**Hand-over note: customer visit, feed axis**

The customer builds small milling machines and needs a ball screw with a flanged nut for a horizontal axis. A servo motor turns the screw, and the nut pushes a carriage on rails. They want 2,000 a year and aim to pay no more than 400 euros each.

**Motion.** Rapid travel of 0.9 m/s. The motor stops at 3,000 rpm and 75 N m. Usable stroke is 570 mm. The machine has its own switches and buffers.

**Load.** Peak thrust is 18 kN, and a crash can put 30 kN on the screw at standstill. Over its life it averages 2.5 kN for 8,000 km.

**Accuracy.** Axial play under 0.08 mm, which the control compensates. Lead error under 0.05 mm in any 300 mm.

**Shaft connections, already fixed**
- Bearing shoulders 720 mm apart. The shaft continues 85 mm towards the motor and 45 mm at the other end.
- Bearing sets of 20 mm bore, 28 mm wide, seats to h6, with M20 x 1 locknuts. The motor end takes the thrust.
- Clamp coupling of 18 mm bore, placed by an M6 dog-point screw 8.5 mm from the shaft's tip.

**Carriage connections, already fixed**
- A 50 mm hole to DIN 69051-5, with six M8 screws on a 65 mm circle: level with the axis and 45° above and below, on both sides.
- The carriage floor is 33 mm below the screw axis.
- The nut may be 95 mm long overall.
- Greasing is through an M6 port in the flange's rim.

**Surroundings.** 5 to 50 °C, under bellows, but fine chips and coolant mist get in. Fitters want to renew the seals without losing balls. One person lifts the screw into the bed, so it should stay under 6 kg.

## Design

**What the motor leaves us**

At 3,000 rpm, or 50 turns a second, 0.9 m/s needs at least 18 mm of travel a turn. Torque sets the upper limit. At 90% efficiency, 75 N m pushes 18 kN only up to 75 × 2π × 0.9 / 18 = 23.6 mm a turn. A lead of 16 mm is too slow and 25 mm too heavy, so the lead is 20 mm. Peak torque is then 18,000 × 0.020 / (2π × 0.9) = 64 N m, and rapid travel takes 2,700 rpm.

**Two starts, to keep the nut short**

Two ball circuits share the thrust. On a single groove they would have to sit one behind the other. Each spans 2.77 turns, or 55 mm, so with its ends the nut would be about 140 mm long, against the 95 mm allowed. With two grooves half a turn apart, both circuits lie in the same length, and the nut is 84 mm long. One circuit alone would fit too, but would double the load on every ball.

**Ball size and the 50 mm hole**

The balls run on a 32 mm circle and must return inside a 50 mm body, because tubes on the outside would not enter the carriage. Balls of 3.969 mm need 4.3 mm return bores. Centred at 21.1 mm radius, these leave 1.75 mm of steel outside and 0.9 mm to the root of the track. The next common ball, 4.763 mm, with a 5.1 mm bore would leave only about 1.5 mm for both walls together.

There are 180 balls, of which about 134 carry load. At 18 kN each takes 134 N along the axis, or 134 / (sin 45° × cos 11.25°) = 193 N at the contact. I estimate a contact pressure of about 2,800 MPa at 30 kN, still to be proved by test.

**No preload**

The control accepts 0.08 mm of play, so one plain nut is enough. A preloaded double nut would add length, drag and cost. Each groove is a Gothic arch of 2.1 mm arcs that touches the ball at 45°. A clearance of 0.01 mm at each contact gives 0.055 mm of axial play, and slightly larger graded balls can reduce it.

**Turning the balls round**

A return that lifts balls over the land after every turn would have to cross the other start's groove. Instead, each circuit leaves its track along the tangent, bends once through about 101° on a 5 mm radius, and runs back through the nut's wall. Four equal deflectors do this, two at each end, and they exchange jobs on reversal. A tongue reaches into the shaft's groove with 0.2 mm of clearance and scoops the balls out. The nut's track flares over its last 25°, so that balls lose and take load gradually.

The deflectors are moulded acetal. At 8,000 a year a mould pays for the curved channel. The channel is open on one side so that a slide can form it, and the pocket's steel wall closes it. The shoulder screw tightens on steel, so no clamping force passes through plastic.

**A shaft that is not quenched after cutting**

Both tracks must be hard. Quenching would distort a long shaft, which would then need straightening and its helix grinding. Our shop has no helix grinder, and buying one for 2,000 shafts works against the price. So shaft and nut are 31CrMoV9, cut to size in the tempered state and nitrided 0.4 mm deep to 60 HRC, with little distortion.

The shaft's grooves are milled from four sides. The nut's tracks are cut on the lathe. Both are polished, and no helix is ground.

The lands are 31 mm across and the root 27.7 mm. The 20 mm journals lie below the root, so the cutter runs out freely at both shoulders and all 720 mm carries thread. With both ends free to tilt on a 750 mm span, the first bending frequency is π/(2 × 0.75²) × √(E/ρ) × 0.0277/4 = 99 Hz, or 5,900 rpm, about twice the running speed. It buckles only at π² × 206,000 × 28,900 / 750² = 104 kN, against 30 kN in a crash. The mass limit allows a solid bar, so there is no deep drilling.

The tightest section under thrust is the 18.5 mm relief behind the motor-end thread. There 18 kN gives 67 MPa of tension and 64 N m gives 51 MPa of shear, together 111 MPa. The relief's corners have 0.8 mm radii. Their notch effect, the locknut's preload and the 30 kN crash must still be added.

**Keeping chips out**

A rubbing lip would drag on the grooves. Each nut mouth instead holds a moulded PA6 wiper whose hole follows the shaft's section, with a gap of 0.15 mm on the lands that grease fills. The deflector screws' heads key it in phase with the grooves. A slit 42CrMo4 ring snaps in front of it. Turned from tempered tube, it needs no later heat treatment.

**The flange**

The flange is 80 mm across and 13 mm thick, with six 9 mm holes. A flat 31 mm from the axis clears the carriage floor by 2 mm. The grease port sits between two screws, and its duct opens at the wiper.

**Holding the nut while the screw is lifted**

On a bare thread, the nut can run off by itself if the screw is tilted while it is lifted, and drop on someone's foot. So the screw carries a steel collar at either side of the nut. Each is 49 mm across, slim enough for the carriage's 50 mm hole, and 8 mm long. Two M3 dog-point screws fix it in the shaft's grooves, where their points stay clear of the balls' contact lines. With the screw upright, the nut weighs 8 N on a collar, of which 8 × sin 11.25° = 1.6 N pushes it along the groove. At an estimated 500 N a screw, friction resists with 2 × 500 × 0.1 = 100 N.

The screw is delivered with both collars against the nut. Once both bearing housings are on, the fitter slides them to 4 mm from the shoulders, where the model shows them, and secures their screws with threadlocker. As they stay on the shaft, plain rings will do. Before the screw is lifted out again, they go back against the nut.

**Bought parts**

- Graded balls, 3.969 mm.
- Four shoulder screws, 4 x 3 with M3 thread.
- One M6 x 12 dog-point screw, which plugs the grease port.
- Four M3 x 8 dog-point screws for the collars.

**Order of assembly**

1. Stick balls into two deflectors with grease and screw these in at the flange end.
2. Feed the tracks from the other end, round a sleeve, then fill the return bores.
3. Fit the last two deflectors, then the wipers and rings.
4. Screw the shaft through, which pushes the sleeve out.
5. Grease, plug the port, and measure drag, play and lead.
6. Slide a collar on from each end and fix both against the nut.

**Check against the brief**

- Speed: 0.9 m/s at 2,700 rpm is met on shaft speed. The deflectors at that speed are to be tested.
- Torque: 64 N m by calculation. The efficiency is to be tested.
- Stroke: met, 720 − 84 − 2 × 12 = 612 mm between the collars, against 570 mm. That leaves the machine's buffers 21 mm beyond the usable stroke at either end, and the 8 mm heads of the M8 screws stay 4 mm clear of the bearing housings, if these end at the shoulders.
- Peak and standstill thrust: to be tested, above all the thin nitrided case.
- Life: to be tested. With an estimated dynamic capacity of 20 kN, (20/2.5)³ = 512 million turns, or about 10,000 km.
- Play: 0.055 mm as drawn, to be measured.
- Lead error: to be tested. The match of the four milled sides is unproven.
- Shaft and carriage connections, floor and grease port: met by the drawn 85 and 45 mm ends, 20 mm h6 seats, 18 mm stub and 50 mm nut body, with locknuts that clamp by set screws, as the threads have no washer slot. Nut length: met, 84 mm.
- Mass: met, 5.3 kg of the 6 kg allowed.
- Temperature, chips and mist: to be tested, with wipers of a plastic that swells less than PA6. Wet, PA6 grows by over 0.6%, which takes up the wiper's 0.15 mm of play in the mouth.
- Seal change: met, once the bearing, its housing and the collar at that end are off. The nut's end then runs about 6 mm past the thread while the balls stay on it.
- Price: not costed, so the 400 euros stay open until machining, nitriding and bought parts are priced. The plain nut, the unground helix and the moulded parts serve it.
- Volume: to be tested. I estimate 81 minutes of groove milling per shaft, or 2,700 machine hours a year.

The weak spots still open:
- The nut has thin walls: 0.9 mm between track and return bore, 1.1 mm outside the ring groove, and 1.15 mm between the flange-end pockets and the relief at the flange. Nitrided from both sides, they keep only 0.1 to 0.35 mm of core, so one side must be masked and their strength worked out.
- At the loosest fit the tongue may clear the shaft by only an estimated 0.04 mm. Tolerances and heat must be worked out, and the tongue trimmed if it can touch.
- The screw does not lock itself, so an upright axis would need a motor brake.
- The screw has no end stops of its own, as the collars bear the nut's weight but not the motor's thrust. Run off a bare shaft without a sleeve, which isn't in the model yet, the nut spills its balls.

design.py (build123d, millimetres) builds the pieces and their assembly, and ends with product, the parts list, where each made piece names the folder of its shop programs. Its other words: bodies: what moves as one, the first standing still; joins: how the copies of a body hold; joints: a tree, each at 0 in the pose drawn; order: each copy with the way it comes from, and how far; show: about six seconds of the product at work; stands: false if it is held, hung or bolted down; mounted: what a wall, door or bench holds; part_of: the larger machine; yearly: how many are made in a year; spec: the ratings, loads, sizes and flows of such a product; lead: screwed in along its way.

FILE: design.py
"""Ball screw 32 x 20, right-hand, two starts, with a flanged nut and two ball circuits."""
from math import acos, atan, cos, degrees, pi, radians, sin, sqrt, tan

from build123d import *


# Ball track, ISO 3408 size 32 x 20, without preload: 0.055 of axial play, which graded balls up to 0.02 larger take out
LEAD, STARTS, PITCH_R, BALL_D = 20, 2, 16, 3.969
ARCH_R, CONTACT, TRACK_PLAY = 2.1, 45, 0.01  # Gothic arch, play at each contact
ARCH_OFFSET = (ARCH_R - BALL_D / 2 - TRACK_PLAY) * sin(radians(CONTACT))
LEAD_ANGLE = degrees(atan(LEAD / (2 * pi * PITCH_R)))
CHAMFER = 0.5

# Screw shaft, z = 0 at the shoulder of the short end
SHAFT_D, THREAD_L, TAIL_L, DRIVE_L = 31, 720, 45, 85
TRACK_Z = 5  # where the first groove crosses +x
ROOT_D, ROOT_R = 27.7, 1.5  # relief along the track's root, which holds grease and keeps the balls on the flanks
FLUTE_R, FLUTE_DEPTH = 3, 0.25  # shallow flute along the middle of each land
SEAT_D, SEAT_L = 20, 26  # ISO 286 h6 at both ends, for bearing sets 28 wide (two 7602020, or a 6204 and a spacer)
LOCK_D, LOCK_PITCH, LOCK_L = 20, 1, 23  # M20 x 1 (KM 4 size) for locknuts that clamp by set screws
STUB_D = 18  # coupling stub, h7
RELIEF_W, RELIEF_R, SEAT_RELIEF_D, LOCK_RELIEF_D = 2, 0.8, 19.4, 18.5  # rounded run-outs for grinding wheel and threading tool
DOG_D, DOG_MOUTH, DOG_BACK = 4, 5, 8.5  # an ISO 4028 M6 dog point places the clamp coupling
DOG_DEPTH = 4
CENTRE_D, CENTRE_DEPTH, CENTRE_MOUTH = 2.5, 5, 5.3  # DIN 332 A
TIP_Z = THREAD_L + DRIVE_L
LOCK_Z = THREAD_L + SEAT_L
STUB_Z = LOCK_Z + LOCK_L

# Nut body, DIN 69051-5 size 32 with one flat, z = 0 at its middle
NUT_D, NUT_L, FLANGE_D, FLANGE_T = 50, 84, 80, 13
FLAT = 31  # from the axis to the flat on the underside
BOLT_D, BOLT_MOUTH, BOLT_CIRCLE, BOLT_ANGLES = 9, 10, 65, (-45, 0, 45, 135, 180, 225)
NECK_D, NECK_W, NECK_R = 49, 2.5, 1  # round relief at the root of the flange
BORE_D, MOUTH_D, MOUTH_DEPTH = 33, 47, 9.5
GROOVE_D, GROOVE_W, MOUTH_CHAMFER = 47.8, 2, 0.2  # for the retaining ring
END_Z = NUT_L / 2
FLANGE_Z = FLANGE_T - END_Z
MOUTH_Z = END_Z - MOUTH_DEPTH

# M6 grease port in the flange's rim, between two bolts; the plug's point shuts the duct at the drill's cone
PORT_D, PORT_ANGLE, PORT_THREAD, PORT_CORE, PORT_DEPTH, DUCT_D = 6, 22.5, 11.5, 5, 13, 2.5
PLUG_L, POINT_D, POINT_L, DRILL_POINT = 12, 4, 3.25, 118
PLUG_SEAT = PORT_DEPTH + (PORT_CORE - POINT_D) / 2 / tan(radians(DRILL_POINT / 2))

# Ball return: off the track along its tangent, round one bend, back through the nut's wall
TURNS, RETURN_D, RETURN_R, BEND_R = 3, 4.3, 21.1, 5
TRACK_BALLS, BEND_BALLS, BORE_BALLS = 70, 4, 12
FLARE_D, FLARE_R, FLARE_OUT = 30, 2.2, 0.25  # each track end is flared, so that the balls take load gradually
LIFT_ANGLE = degrees(acos(PITCH_R / RETURN_R))
LIFT_Z = LEAD * (TURNS / 2 - LIFT_ANGLE / 360)
BEND_Y = sqrt(RETURN_R**2 - PITCH_R**2) - BEND_R
RUN_OUT = BEND_Y / cos(radians(LEAD_ANGLE)) - BEND_R * tan(radians(LEAD_ANGLE))
LIFT_H = BEND_R * cos(radians(LEAD_ANGLE)) - RUN_OUT * sin(radians(LEAD_ANGLE))
FLOOR_Z = LIFT_Z - LIFT_H

# Deflector and its pocket; angles count from where the balls leave the track
POCKET_R, POCKET_WALL, POCKET_BACK, POCKET_START = 23.35, 18.25, 11, -2
POCKET_CORNER, FLOOR_FILLET = 3, 0.5
DEFLECTOR_PLAY, LUG_T, LUG_ANGLE = 0.1, 3, 78  # the lug lies in a shallow step, well above the other track
TONGUE_TIP, TONGUE_ANGLE, TONGUE_PLAY, RIB_FLANK = 5.5, 46, 0.2, 20
HEEL_Y, HEEL_W, HEEL_Z, HEEL_RAMP = 12.3, 2, 2, 1
SCREW_D, SCREW_L, SHOULDER_D, SCREW_HOLE, SCREW_R, SCREW_ANGLE = 3, 4, 4, 4, 20, 63
TAP_DEPTH, CORE_D, CORE_DEPTH = 5.7, 2.5, 6.5
DEFLECTOR_H = MOUTH_Z - FLOOR_Z
STEP_H = DEFLECTOR_H - LUG_T

# Wiper and the slit ring that keeps it in the nut's mouth
RING_BORE, RING_CHAMFER = 43, 0.3
RING_L, RING_PLAY, RING_LEAD, RING_GAP = 3, 0.05, 0.9, 5
PLIER_D, PLIER_DEPTH, PLIER_ANGLE, GAP_ANGLE = 1.5, 1.1, 12, -35  # the notches close round the pliers' 1.3 tips
WIPER_D, WIPER_T, WIPER_PLAY, END_PLAY, DRAFT = 46.7, 2, 0.15, 0.15, 2
KEY_W, NOTCH_W, LIP_ANGLE = 6, 4, 126
GATE_FLAT = 22.7  # from the axis to a flat on the wiper's rim, which keeps the gate's stub clear of the mouth
WIPER_H = MOUTH_DEPTH - RING_L - END_PLAY
LIP_Z = WIPER_H - WIPER_T / 2 - LEAD * LIP_ANGLE / 720
LIP = Pos(0, 0, LIP_Z) * Rot(0, 0, 360 * (MOUTH_Z + LIP_Z) / LEAD)  # in phase with the tracks
FLUTE_LIP = Rot(0, 0, 180 / STARTS) * LIP

NUT_AT = TRACK_Z + 20 * LEAD  # middle of the nut along the thread
CENTRE = (NUT_AT, 0, FLAT)

# Collars that hold the nut while the screw is lifted, drawn near the shoulders, where they stay in the machine
COLLAR_D, COLLAR_L, COLLAR_PLAY, COLLAR_END = 49, 8, 0.1, 12  # the end counts from the shoulder
COLLAR_AT = (COLLAR_END - COLLAR_L / 2 - NUT_AT, THREAD_L - COLLAR_END + COLLAR_L / 2 - NUT_AT)  # from the nut's middle
GRIP_L, GRIP_POINT_D, GRIP_POINT_L, GRIP_R = 8, 2, 1.5, 14.3  # M3 dog points, which reach the relief along the track's root

# Places in the nut
ENDS = [Rot(0, 0, 0), Rot(180, 0, 0)]
CIRCUITS = [Rot(0, 0, 360 * k / STARTS) for k in range(STARTS)]
POCKETS = [end * circuit * Pos(0, 0, FLOOR_Z) * Rot(0, 0, -LIFT_ANGLE) for end in ENDS for circuit in CIRCUITS]
FLARE = Pos(PITCH_R + FLARE_OUT + FLARE_R - FLARE_D / 2, 0, LIFT_H) * Rot(LEAD_ANGLE, 0, 180)
PORT = Rot(0, 0, PORT_ANGLE) * Pos(FLANGE_D / 2, 0, FLANGE_T / 2 - END_Z) * Rot(0, 90, 0)


def polar(radius, angle):
    return radius * cos(radians(angle)), radius * sin(radians(angle))


def on_track(z):
    """The screw motion that follows a groove to height z."""
    return Pos(0, 0, z) * Rot(0, 0, 360 * z / LEAD)


def along_track(section, angle):
    """A section (x outward, origin at the ball's centre) swept along the groove."""
    with BuildPart() as swept:
        with BuildLine():
            helix = Helix(LEAD, LEAD * angle / 360, PITCH_R)
        with BuildSketch(Plane(helix @ 0, x_dir=(1, 0, 0), z_dir=helix % 0)):
            add(section)
        sweep(is_frenet=True)
    return swept.part


def gothic_arch(side):
    """The track's section; side is -1 in the shaft and 1 in the nut."""
    reach = sqrt(ARCH_R**2 - ARCH_OFFSET**2) - ARCH_OFFSET
    with BuildSketch() as arch:
        with BuildLine():
            RadiusArc((0, reach), (side * reach, 0), side * ARCH_R)
            RadiusArc((side * reach, 0), (0, -reach), side * ARCH_R)
            Line((0, -reach), (0, reach))
        make_face()
    return arch.sketch


def flute(play=0):
    """The section of the flute in a land, less the play."""
    with BuildSketch() as section, Locations((SHAFT_D / 2 - FLUTE_DEPTH + FLUTE_R - PITCH_R, 0)):
        Circle(FLUTE_R - play)
    return section.sketch


def grooves(section, start, end, phase=0):
    """A groove for each start, turn by turn; one crosses +x at the height phase."""
    turn = Pos(0, 0, phase) * along_track(section, 360)
    heights = range(int(start - BALL_D), int(end + BALL_D), LEAD)
    return [circuit * on_track(z - phase) * turn for circuit in CIRCUITS for z in heights]


def rib(play, angle):
    """A helical rib that fills the shaft's groove but for the play."""
    radius = BALL_D / 2 - play
    with BuildSketch() as section:
        with BuildLine():
            nose = CenterArc((0, 0), radius, 90 + RIB_FLANK, 180 - 2 * RIB_FLANK)
            Polyline(nose @ 1, nose @ 1 + (nose % 1) * radius, nose @ 0 - (nose % 0) * radius, nose @ 0)
        make_face()
    return along_track(section.sketch, angle)


def bend_path():
    """The balls' way through a deflector."""
    with BuildLine(Plane.YZ.offset(PITCH_R)) as path:
        run = PolarLine((0, LIFT_H), RUN_OUT, LEAD_ANGLE)
        TangentArc(run @ 1, (BEND_Y + BEND_R, 0), tangent=run % 1)
    return path.wire()


def channel():
    """The deflector's U-shaped channel, open toward the pocket's wall."""
    path, half = bend_path(), RETURN_D / 2
    with BuildPart() as way:
        with BuildLine():
            lead_in = Line(path @ 0 - (path % 0) * BALL_D, path @ 0)
            add(path)
        with BuildSketch(Plane(lead_in @ 0, x_dir=(1, 0, 0), z_dir=path % 0)):
            SlotCenterPoint((half, 0), (0, 0), RETURN_D)
        sweep()
        # A square entry, which trims the tongue's thin sides to a blunt scoop
        with BuildSketch(Pos(path @ 0) * Rot(LEAD_ANGLE, 0, 0)):
            Polygon((-half, -BALL_D), (half, -BALL_D), (half, RUN_OUT), (-half / 2, RUN_OUT), (-half, TONGUE_TIP), align=None)
        extrude(amount=half, both=True)
    return way.part


def pocket_outline(lug=False):
    """A deflector's pocket, open to the bore, with or without the lug's step; its flat walls run along the balls' tangent."""
    back = [polar(NUT_D, LUG_ANGLE), (0, 0)] if lug else [(POCKET_BACK, NUT_D), (POCKET_BACK, 0)]
    with BuildSketch() as outline:
        Polygon((0, POCKET_START), (POCKET_WALL, POCKET_START), (POCKET_WALL, NUT_D), *back, align=None)
        Circle(POCKET_R, mode=Mode.INTERSECT)
        fillet(outline.vertices().filter_by(lambda v: Vector(v).length > BORE_D / 2), POCKET_CORNER)
    return outline.sketch


def pocket_room(floor, outline):
    with BuildPart() as room:
        extrude(Pos(0, 0, floor) * outline, DEFLECTOR_H - floor)
        fillet(room.edges().group_by(Axis.Z)[0], FLOOR_FILLET)
    return room.part


def filling(floor, outline):
    """The part of a deflector that fills a pocket, from that floor up."""
    with BuildPart() as block:
        with BuildSketch(Plane.XY.offset(floor)):
            add(outline)
            offset(amount=-DEFLECTOR_PLAY)
        extrude(amount=DEFLECTOR_H - floor)
        chamfer(block.edges().group_by(Axis.Z)[0], FLOOR_FILLET)
        Hole(BORE_D / 2)
    return block.part


def make_screw_shaft():
    land, seat, lock, stub, c = SHAFT_D / 2, SEAT_D / 2, LOCK_D / 2, STUB_D / 2, CHAMFER
    neck, root = SEAT_RELIEF_D / 2, LOCK_RELIEF_D / 2
    arch = gothic_arch(-1)
    with BuildSketch() as section:
        add(arch)
        with Locations((ROOT_D / 2 + ROOT_R - PITCH_R, 0)):
            Circle(ROOT_R)
    tracks = grooves(section.sketch, 0, THREAD_L, TRACK_Z)
    flutes = grooves(flute(), 0, THREAD_L, TRACK_Z + LEAD / STARTS / 2)
    with BuildPart() as shaft:
        with BuildSketch(Plane.XZ):
            Polygon((0, -TAIL_L), (stub, -TAIL_L), (lock, lock - stub - TAIL_L), (seat, 0),
                    (land - c, 0), (land, c), (land, THREAD_L - c), (land - c, THREAD_L), (seat, THREAD_L),
                    (lock, STUB_Z - lock + stub), (stub, STUB_Z), (stub, TIP_Z - c), (stub - c, TIP_Z), (0, TIP_Z), align=None)
            # Reliefs at both shoulders and behind both locknut threads
            with Locations((root, -SEAT_L - RELIEF_W), (neck, -RELIEF_W), (neck, THREAD_L), (root, LOCK_Z)):
                RectangleRounded(2 * RELIEF_W, RELIEF_W, RELIEF_R, align=Align.MIN, mode=Mode.SUBTRACT)
        revolve(axis=Axis.Z)
        with Locations(Plane.XY.offset(TIP_Z), Plane.YX.offset(TAIL_L)):
            CounterSinkHole(CENTRE_D / 2, CENTRE_MOUTH / 2, CENTRE_DEPTH, 60)
        with Locations(Plane((-stub, 0, TIP_Z - DOG_BACK), z_dir=(-1, 0, 0))):
            CounterSinkHole(DOG_D / 2, DOG_MOUTH / 2, DOG_DEPTH, 90)
        add(tracks, mode=Mode.SUBTRACT)
        add(flutes, mode=Mode.SUBTRACT)
    return shaft.part


def make_nut_body():
    body, flange, mouth, bore, c = NUT_D / 2, FLANGE_D / 2, MOUTH_D / 2, BORE_D / 2, CHAMFER
    tracks = grooves(gothic_arch(1), -MOUTH_Z, MOUTH_Z)
    pockets = [pocket_room(0, pocket_outline()), pocket_room(STEP_H, pocket_outline(lug=True))]
    with BuildPart() as nut:
        with BuildSketch(Plane.XZ):
            Polygon((bore, -MOUTH_Z), (mouth, -MOUTH_Z), (mouth, -END_Z), (flange - c, -END_Z), (flange, c - END_Z),
                    (flange, FLANGE_Z - c), (flange - c, FLANGE_Z), (NECK_D / 2 + NECK_R, FLANGE_Z), (body, FLANGE_Z + NECK_R),
                    (body, END_Z - c), (body - c, END_Z), (mouth, END_Z), (mouth, MOUTH_Z), (bore, MOUTH_Z), align=None)
            chamfer(vertices().filter_by(lambda v: v.X == mouth and abs(v.Y) == END_Z), MOUTH_CHAMFER)
            with Locations(*[(mouth, side * (END_Z - RING_L + GROOVE_W / 2)) for side in (1, -1)]):
                Rectangle(GROOVE_D - MOUTH_D, GROOVE_W, mode=Mode.SUBTRACT)
            with Locations((NECK_D / 2 + NECK_R, FLANGE_Z + NECK_W / 2)):
                SlotOverall(NECK_W, 2 * NECK_R, rotation=90, mode=Mode.SUBTRACT)
        revolve(axis=Axis.Z)
        split(bisect_by=Plane.XZ.offset(FLAT), keep=Keep.BOTTOM)
        with Locations(*[(*polar(BOLT_CIRCLE / 2, angle), FLANGE_Z) for angle in BOLT_ANGLES]):
            CounterSinkHole(BOLT_D / 2, BOLT_MOUTH / 2, FLANGE_T, 118)
        with Locations(PORT):
            Cylinder(PORT_D / 2, 2 * PORT_THREAD, mode=Mode.SUBTRACT)
            with Locations((0, 0, -PORT_DEPTH)):
                CounterSinkHole(DUCT_D / 2, PORT_CORE / 2, flange - bore - PORT_DEPTH, DRILL_POINT)
        # Return bores, deflector pockets with their tapped holes, and the tracks with flared ends
        with PolarLocations(RETURN_R, STARTS):
            Hole(RETURN_D / 2)
        with Locations(*POCKETS):
            add(pockets, mode=Mode.SUBTRACT)
            with Locations((*polar(SCREW_R, SCREW_ANGLE), STEP_H)):
                CounterBoreHole(CORE_D / 2, SCREW_D / 2, TAP_DEPTH, CORE_DEPTH)
            with Locations(FLARE):
                Torus(FLARE_D / 2 - FLARE_R, FLARE_R, mode=Mode.SUBTRACT)
        add(tracks, mode=Mode.SUBTRACT)
    return nut.part


def make_deflector():
    """Lifts the balls out of the groove and turns them into the return bore"""
    blocks = [filling(0, pocket_outline()), filling(STEP_H, pocket_outline(lug=True))]
    tongue, way = rib(TONGUE_PLAY, TONGUE_ANGLE), channel()
    with BuildPart() as deflector:
        with Locations((0, 0, LIFT_H)):
            add(tongue)
        split(bisect_by=Plane.ZX.offset(TONGUE_TIP))
        add(blocks)
        # A ramped heel bears on the pocket's back wall, so that the tongue can't swing about the screw into the shaft
        with BuildSketch(Plane.XZ.offset(-HEEL_Y)), Locations((POCKET_BACK, 0)):
            Polygon((0, HEEL_Z), (DEFLECTOR_PLAY, HEEL_Z - HEEL_RAMP), (DEFLECTOR_PLAY, STEP_H), (0, STEP_H), align=None)
        extrude(amount=-HEEL_W)
        split(bisect_by=Plane.XY.offset(DEFLECTOR_H), keep=Keep.BOTTOM)
        add(way, mode=Mode.SUBTRACT)
        with Locations(polar(SCREW_R, SCREW_ANGLE)):
            Hole(SCREW_HOLE / 2)
    return deflector.part


def make_wiper():
    """A gap wiper: a cup, seated at z = 0, whose ribs follow the shaft's tracks and flutes."""
    face = Plane.XY.offset(WIPER_H)
    lips = [LIP * rib(WIPER_PLAY, LIP_ANGLE), FLUTE_LIP * along_track(flute(WIPER_PLAY), LIP_ANGLE)]
    with BuildPart() as wiper:
        with BuildSketch(face):
            Circle(WIPER_D / 2)
        extrude(amount=-WIPER_H, taper=DRAFT)
        Hole(SHAFT_D / 2 + WIPER_PLAY)
        add([circuit * lip for circuit in CIRCUITS for lip in lips])
        split(bisect_by=face, keep=Keep.BOTTOM)
        with BuildSketch():
            Circle(WIPER_D / 2 - WIPER_T)
        extrude(amount=WIPER_H - WIPER_T, taper=DRAFT, mode=Mode.SUBTRACT)
        split(bisect_by=Plane.XY)
        fillet(wiper.faces().filter_by(Plane.XY).sort_by(Axis.Z)[1].outer_wire().edges(), FLOOR_FILLET)
        split(bisect_by=Plane((GATE_FLAT, 0, WIPER_H), z_dir=(1, 0, -tan(radians(DRAFT)))), keep=Keep.BOTTOM)
        # Two notches key on the heads of the deflector screws, and two let the grease in
        with BuildSketch():
            Rectangle(NUT_D, KEY_W, rotation=SCREW_ANGLE - LIFT_ANGLE)
            Rectangle(NUT_D, NOTCH_W, rotation=-PORT_ANGLE)
        extrude(amount=WIPER_H - WIPER_T, taper=DRAFT, mode=Mode.SUBTRACT)
    return wiper.part


def make_retaining_ring():
    """A stepped snap ring, flush with the nut's end."""
    bore, neck, bead, bead_l = RING_BORE / 2, MOUTH_D / 2 - RING_PLAY, GROOVE_D / 2, GROOVE_W - RING_PLAY
    with BuildPart() as ring:
        with BuildSketch(Plane.XZ):
            Polygon((bore, 0), (neck, 0), (bead, RING_LEAD), (bead, bead_l), (neck, bead_l), (neck, RING_L),
                    (bore + RING_CHAMFER, RING_L), (bore, RING_L - RING_CHAMFER), align=None)
        revolve(axis=Axis.Z)
        with Locations((bore, 0)):
            Box(bore, RING_GAP, 2 * RING_L, mode=Mode.SUBTRACT)
        with PolarLocations(bore + PLIER_DEPTH - PLIER_D / 2, 2, -PLIER_ANGLE, 2 * PLIER_ANGLE, endpoint=True):
            Hole(PLIER_D / 2)
    return ring.part


def make_ball():
    with BuildPart() as ball:
        Sphere(BALL_D / 2)
    return ball.part


def make_deflector_screw():
    """Shoulder screw 4 x 3, M3: it tightens on the steel, dowels the lug and keeps it down without squeezing it"""
    thread, shoulder = SCREW_D / 2, SHOULDER_D / 2
    with BuildPart() as screw:
        with BuildSketch(Plane.XZ):
            Polygon((0, -SCREW_L), (thread, -SCREW_L), (thread, 0), (shoulder, 0), (shoulder, LUG_T),
                    (3, LUG_T), (3, LUG_T + 3), (0, LUG_T + 3), align=None)
        revolve(axis=Axis.Z)
        with BuildSketch(screw.faces().sort_by(Axis.Z)[-1]):
            RegularPolygon(1, 6, major_radius=False)
        extrude(amount=-2, mode=Mode.SUBTRACT)
    return screw.part


def make_port_plug():
    """ISO 4028 M6 x 12"""
    with BuildPart() as plug:
        for diameter, length in ((PORT_D, PLUG_L - POINT_L), (POINT_D, PLUG_L)):
            Cylinder(diameter / 2, length, align=(Align.CENTER, Align.CENTER, Align.MAX))
        with BuildSketch():
            RegularPolygon(1.5, 6, major_radius=False)
        extrude(amount=-3.5, mode=Mode.SUBTRACT)
    return plug.part


def make_collar():
    """A plain ring, fixed anywhere on the thread by two dog points in the grooves"""
    with BuildPart() as collar:
        Cylinder(COLLAR_D / 2, COLLAR_L)
        chamfer(collar.edges().filter_by(GeomType.CIRCLE), CHAMFER)
        Hole(SHAFT_D / 2 + COLLAR_PLAY)
        Cylinder(SCREW_D / 2, 2 * COLLAR_D, rotation=(0, 90, 0), mode=Mode.SUBTRACT)
    return collar.part


def make_collar_screw():
    """ISO 4028 M3 x 8"""
    with BuildPart() as grip:
        for diameter, length in ((SCREW_D, GRIP_L - GRIP_POINT_L), (GRIP_POINT_D, GRIP_L)):
            Cylinder(diameter / 2, length, align=(Align.CENTER, Align.CENTER, Align.MAX))
        with BuildSketch():
            RegularPolygon(0.75, 6, major_radius=False)
        extrude(amount=-2, mode=Mode.SUBTRACT)
    return grip.part


if __name__ == "__main__":
    screw_shaft, nut_body, deflector, wiper = make_screw_shaft(), make_nut_body(), make_deflector(), make_wiper()
    ring, ball, screw, plug = make_retaining_ring(), make_ball(), make_deflector_screw(), make_port_plug()
    collar, grip = make_collar(), make_collar_screw()
    nut = Plane(CENTRE, x_dir=(0, 1, 0), z_dir=(1, 0, 0)).location
    in_track = [on_track(LIFT_Z * (2 * (k + 1) / (TRACK_BALLS + 1) - 1)) * Pos(PITCH_R, 0) for k in range(TRACK_BALLS)]
    in_bore = [Pos(RETURN_R, 0, FLOOR_Z * ((2 * k + 1) / BORE_BALLS - 1)) for k in range(BORE_BALLS)]
    in_bend = [Pos(bend_path() @ ((k + 0.5) / BEND_BALLS)) for k in range(BEND_BALLS)]
    assembly = Compound(children=[
        nut * Pos(0, 0, -NUT_AT) * screw_shaft,  # Screw shaft-1
        nut * nut_body,  # Nut body-1
        *[nut * pocket * deflector for pocket in POCKETS],  # Deflector
        *[nut * pocket * Pos(*polar(SCREW_R, SCREW_ANGLE), STEP_H) * screw for pocket in POCKETS],  # Deflector screw
        *[nut * pocket * place * ball for pocket in POCKETS for place in in_bend],  # Ball
        *[nut * circuit * place * ball for circuit in CIRCUITS for place in in_bore],  # Ball
        *[nut * circuit * place * ball for circuit in CIRCUITS for place in in_track],  # Ball
        *[nut * end * Pos(0, 0, MOUTH_Z) * wiper for end in ENDS],  # Wiper
        *[nut * Rot(0, 0, GAP_ANGLE) * end * Pos(0, 0, END_Z - RING_L) * ring for end in ENDS],  # Retaining ring
        nut * PORT * Pos(0, 0, PLUG_L - PLUG_SEAT) * plug,  # Port plug-1
        *[nut * on_track(z) * collar for z in COLLAR_AT],  # Collar
        *[nut * on_track(z) * circuit * Pos(GRIP_R + GRIP_L, 0) * Rot(0, 90, 0) * grip for z in COLLAR_AT for circuit in CIRCUITS],  # Collar screw
    ])


def feed_balls(before, count, way, travel, **more):
    return [{"put": [f"Ball-{before + k + 1}"], "from": way, "travel": travel, **more} for k in range(count)]


def fit_deflector(n, side):
    """Grease holds the balls in the channel while the deflector goes in."""
    open_side = (-1) ** (n + 1)
    y, z = polar(open_side, -side * LIFT_ANGLE)
    return [{"group": f"bend {n}", "steps": [
                {"put": [f"Deflector-{n}"]},
                *feed_balls((n - 1) * BEND_BALLS, BEND_BALLS, [0, y, z], 10)]},
            {"put": [f"@bend {n}"], "from": [side, 0, 0], "travel": 25},
            {"put": [f"Deflector screw-{n}"], "from": [side, 0, 0], "travel": 25}]


IN_BENDS, IN_BORES, IN_TRACKS = len(POCKETS) * BEND_BALLS, STARTS * BORE_BALLS, STARTS * TRACK_BALLS
IN_NUT = {"Nut body": 1, "Deflector": len(POCKETS), "Deflector screw": len(POCKETS), "Ball": IN_BENDS + IN_BORES + IN_TRACKS,
          "Wiper": len(ENDS), "Retaining ring": len(ENDS), "Port plug": 1}
DYNAMIC_N, STATIC_N, EFFICIENCY = 20000, 35000, 0.9
product = {
    "name": "Ball screw 32 x 20 with flanged nut",
    "yearly": 2000,
    "part_of": "machine feed axis",
    "stands": False,
    "mounted": ["Screw shaft-1"],  # it turns in the machine's bearings, and the nut is bolted to a carriage
    "pieces": {
        "Screw shaft": {"folder": "screw_shaft", "material": "nitriding steel 31CrMoV9", "finish": "polished steel"},
        "Nut body": {"folder": "nut_body", "material": "nitriding steel 31CrMoV9", "finish": "polished steel"},
        "Deflector": {"folder": "deflector", "material": "acetal (POM)", "finish": "black plastic"},
        "Wiper": {"folder": "wiper", "material": "PA6", "finish": "black plastic"},
        "Retaining ring": {"folder": "retaining_ring", "material": "alloy steel 42CrMo4", "finish": "steel"},
        "Collar": {"folder": "collar", "material": "alloy steel 42CrMo4", "finish": "steel"},
        "Ball": {"bought": f"BALL {BALL_D}"},
        "Deflector screw": {"bought": "hex socket shoulder screw 4 x 3, M3", "material": "steel", "finish": "blackened steel", "grams": 1.1,
                            "threads": [{"male": True, "d": SCREW_D, "pitch": 0.5, "from": [0, 0, 0], "to": [0, 0, -SCREW_L]}]},
        "Port plug": {"bought": "dog point set screw ISO 4028 M6x12", "material": "steel", "finish": "blackened steel", "grams": 1.7,
                      "threads": [{"male": True, "d": PORT_D, "pitch": 1, "from": [0, 0, 0], "to": [0, 0, POINT_L - PLUG_L]}]},
        "Collar screw": {"bought": "dog point set screw ISO 4028 M3x8", "material": "steel", "finish": "blackened steel", "grams": 0.3,
                         "threads": [{"male": True, "d": SCREW_D, "pitch": 0.5, "from": [0, 0, 0], "to": [0, 0, GRIP_POINT_L - GRIP_L]}]},
    },
    "bodies": {"screw": ["Screw shaft-1", "Collar-1", "Collar-2", *[f"Collar screw-{k + 1}" for k in range(4)]], "nut": [f"{piece}-{k + 1}" for piece, count in IN_NUT.items() for k in range(count)]},
    "joins": [["Retaining ring-1", "Nut body-1", "snap"], ["Retaining ring-2", "Nut body-1", "snap"],
              ["Port plug-1", "Nut body-1", "glue"],  # low-strength thread sealant
              *[[f"Deflector screw-{k + 1}", "Nut body-1", "glue"] for k in range(len(POCKETS))],  # threadlocker
              *[[f"Collar screw-{k + 1}", f"Collar-{k // 2 + 1}", "glue"] for k in range(4)]],  # threadlocker
    # Seen from the shaft; in a machine the shaft turns and the carriage keeps the nut from turning
    # The collars bound the range but can't stop the motor; with one off, the nut can leave the thread, and needs a sleeve to keep its balls
    "joints": [{"name": "feed", "type": "screw", "on": "screw", "moves": "nut", "at": CENTRE, "axis": [1, 0, 0], "pitch": LEAD,
                "range": [(COLLAR_END + END_Z - NUT_AT) * 360 / LEAD, (THREAD_L - COLLAR_END - END_Z - NUT_AT) * 360 / LEAD]}],
    # Grease and a loading sleeve, not drawn, hold the balls until the shaft pushes the sleeve out
    "order": [
        {"put": ["Nut body-1"]},
        *fit_deflector(3, -1), *fit_deflector(4, -1),
        *feed_balls(IN_BENDS + IN_BORES, IN_TRACKS, [1, 0, 0], NUT_L, lead=LEAD, at=CENTRE),
        *feed_balls(IN_BENDS, IN_BORES, [1, 0, 0], NUT_L),
        *fit_deflector(1, 1), *fit_deflector(2, 1),
        *[{"put": [f"{piece}-{n}"], "from": [side, 0, 0], "travel": 15} for n, side in ((1, 1), (2, -1)) for piece in ("Wiper", "Retaining ring")],
        {"put": ["Screw shaft-1"], "from": [1, 0, 0], "travel": NUT_AT + NUT_L + TAIL_L, "lead": LEAD, "at": CENTRE},
        {"put": ["Port plug-1"], "from": [0, *polar(1, PORT_ANGLE)], "travel": 15},
        *[{"put": [f"Collar-{n}"], "from": [side, 0, 0], "travel": DRIVE_L + 2 * COLLAR_END} for n, side in ((1, -1), (2, 1))],
        *[{"put": [f"Collar screw-{k + 1}"], "from": [0, *polar((-1) ** k, 360 * COLLAR_AT[k // 2] / LEAD)], "travel": 15} for k in range(4)],
    ],
    "show": [{"move": {"feed": -4 * 360}, "seconds": 1.5}, {"move": {"feed": 13 * 360}, "seconds": 5, "steady": True}],
    "spec": {
        "size": [TAIL_L + TIP_Z, FLANGE_D, FLAT + FLANGE_D / 2],
        "grams": 5300,
        "mates": [["Nut body-1", "ball nut 32"], ["Screw shaft-1", "KM 4 thread"], ["Screw shaft-1", "shaft seat 6204"]],
        # One joint is both the turn and the travel in mm; rated is the N mm that the machine's motor must give
        # The thrust is the peak, which the tracks bear for a million turns; a mean of 2.5 kN gives 500 million
        "work": [{"drive": "feed", "by": "motor", "out": "feed", "travel": THREAD_L - NUT_L - 2 * COLLAR_END, "newtons": DYNAMIC_N,
                  "rated": round(DYNAMIC_N * LEAD / (2 * pi * EFFICIENCY))}],
        "loads": [{"on": "Nut body-1", "newtons": STATIC_N, "way": [-1, 0, 0], "at": [NUT_AT + FLANGE_Z, 0, FLAT]}],
    },
}
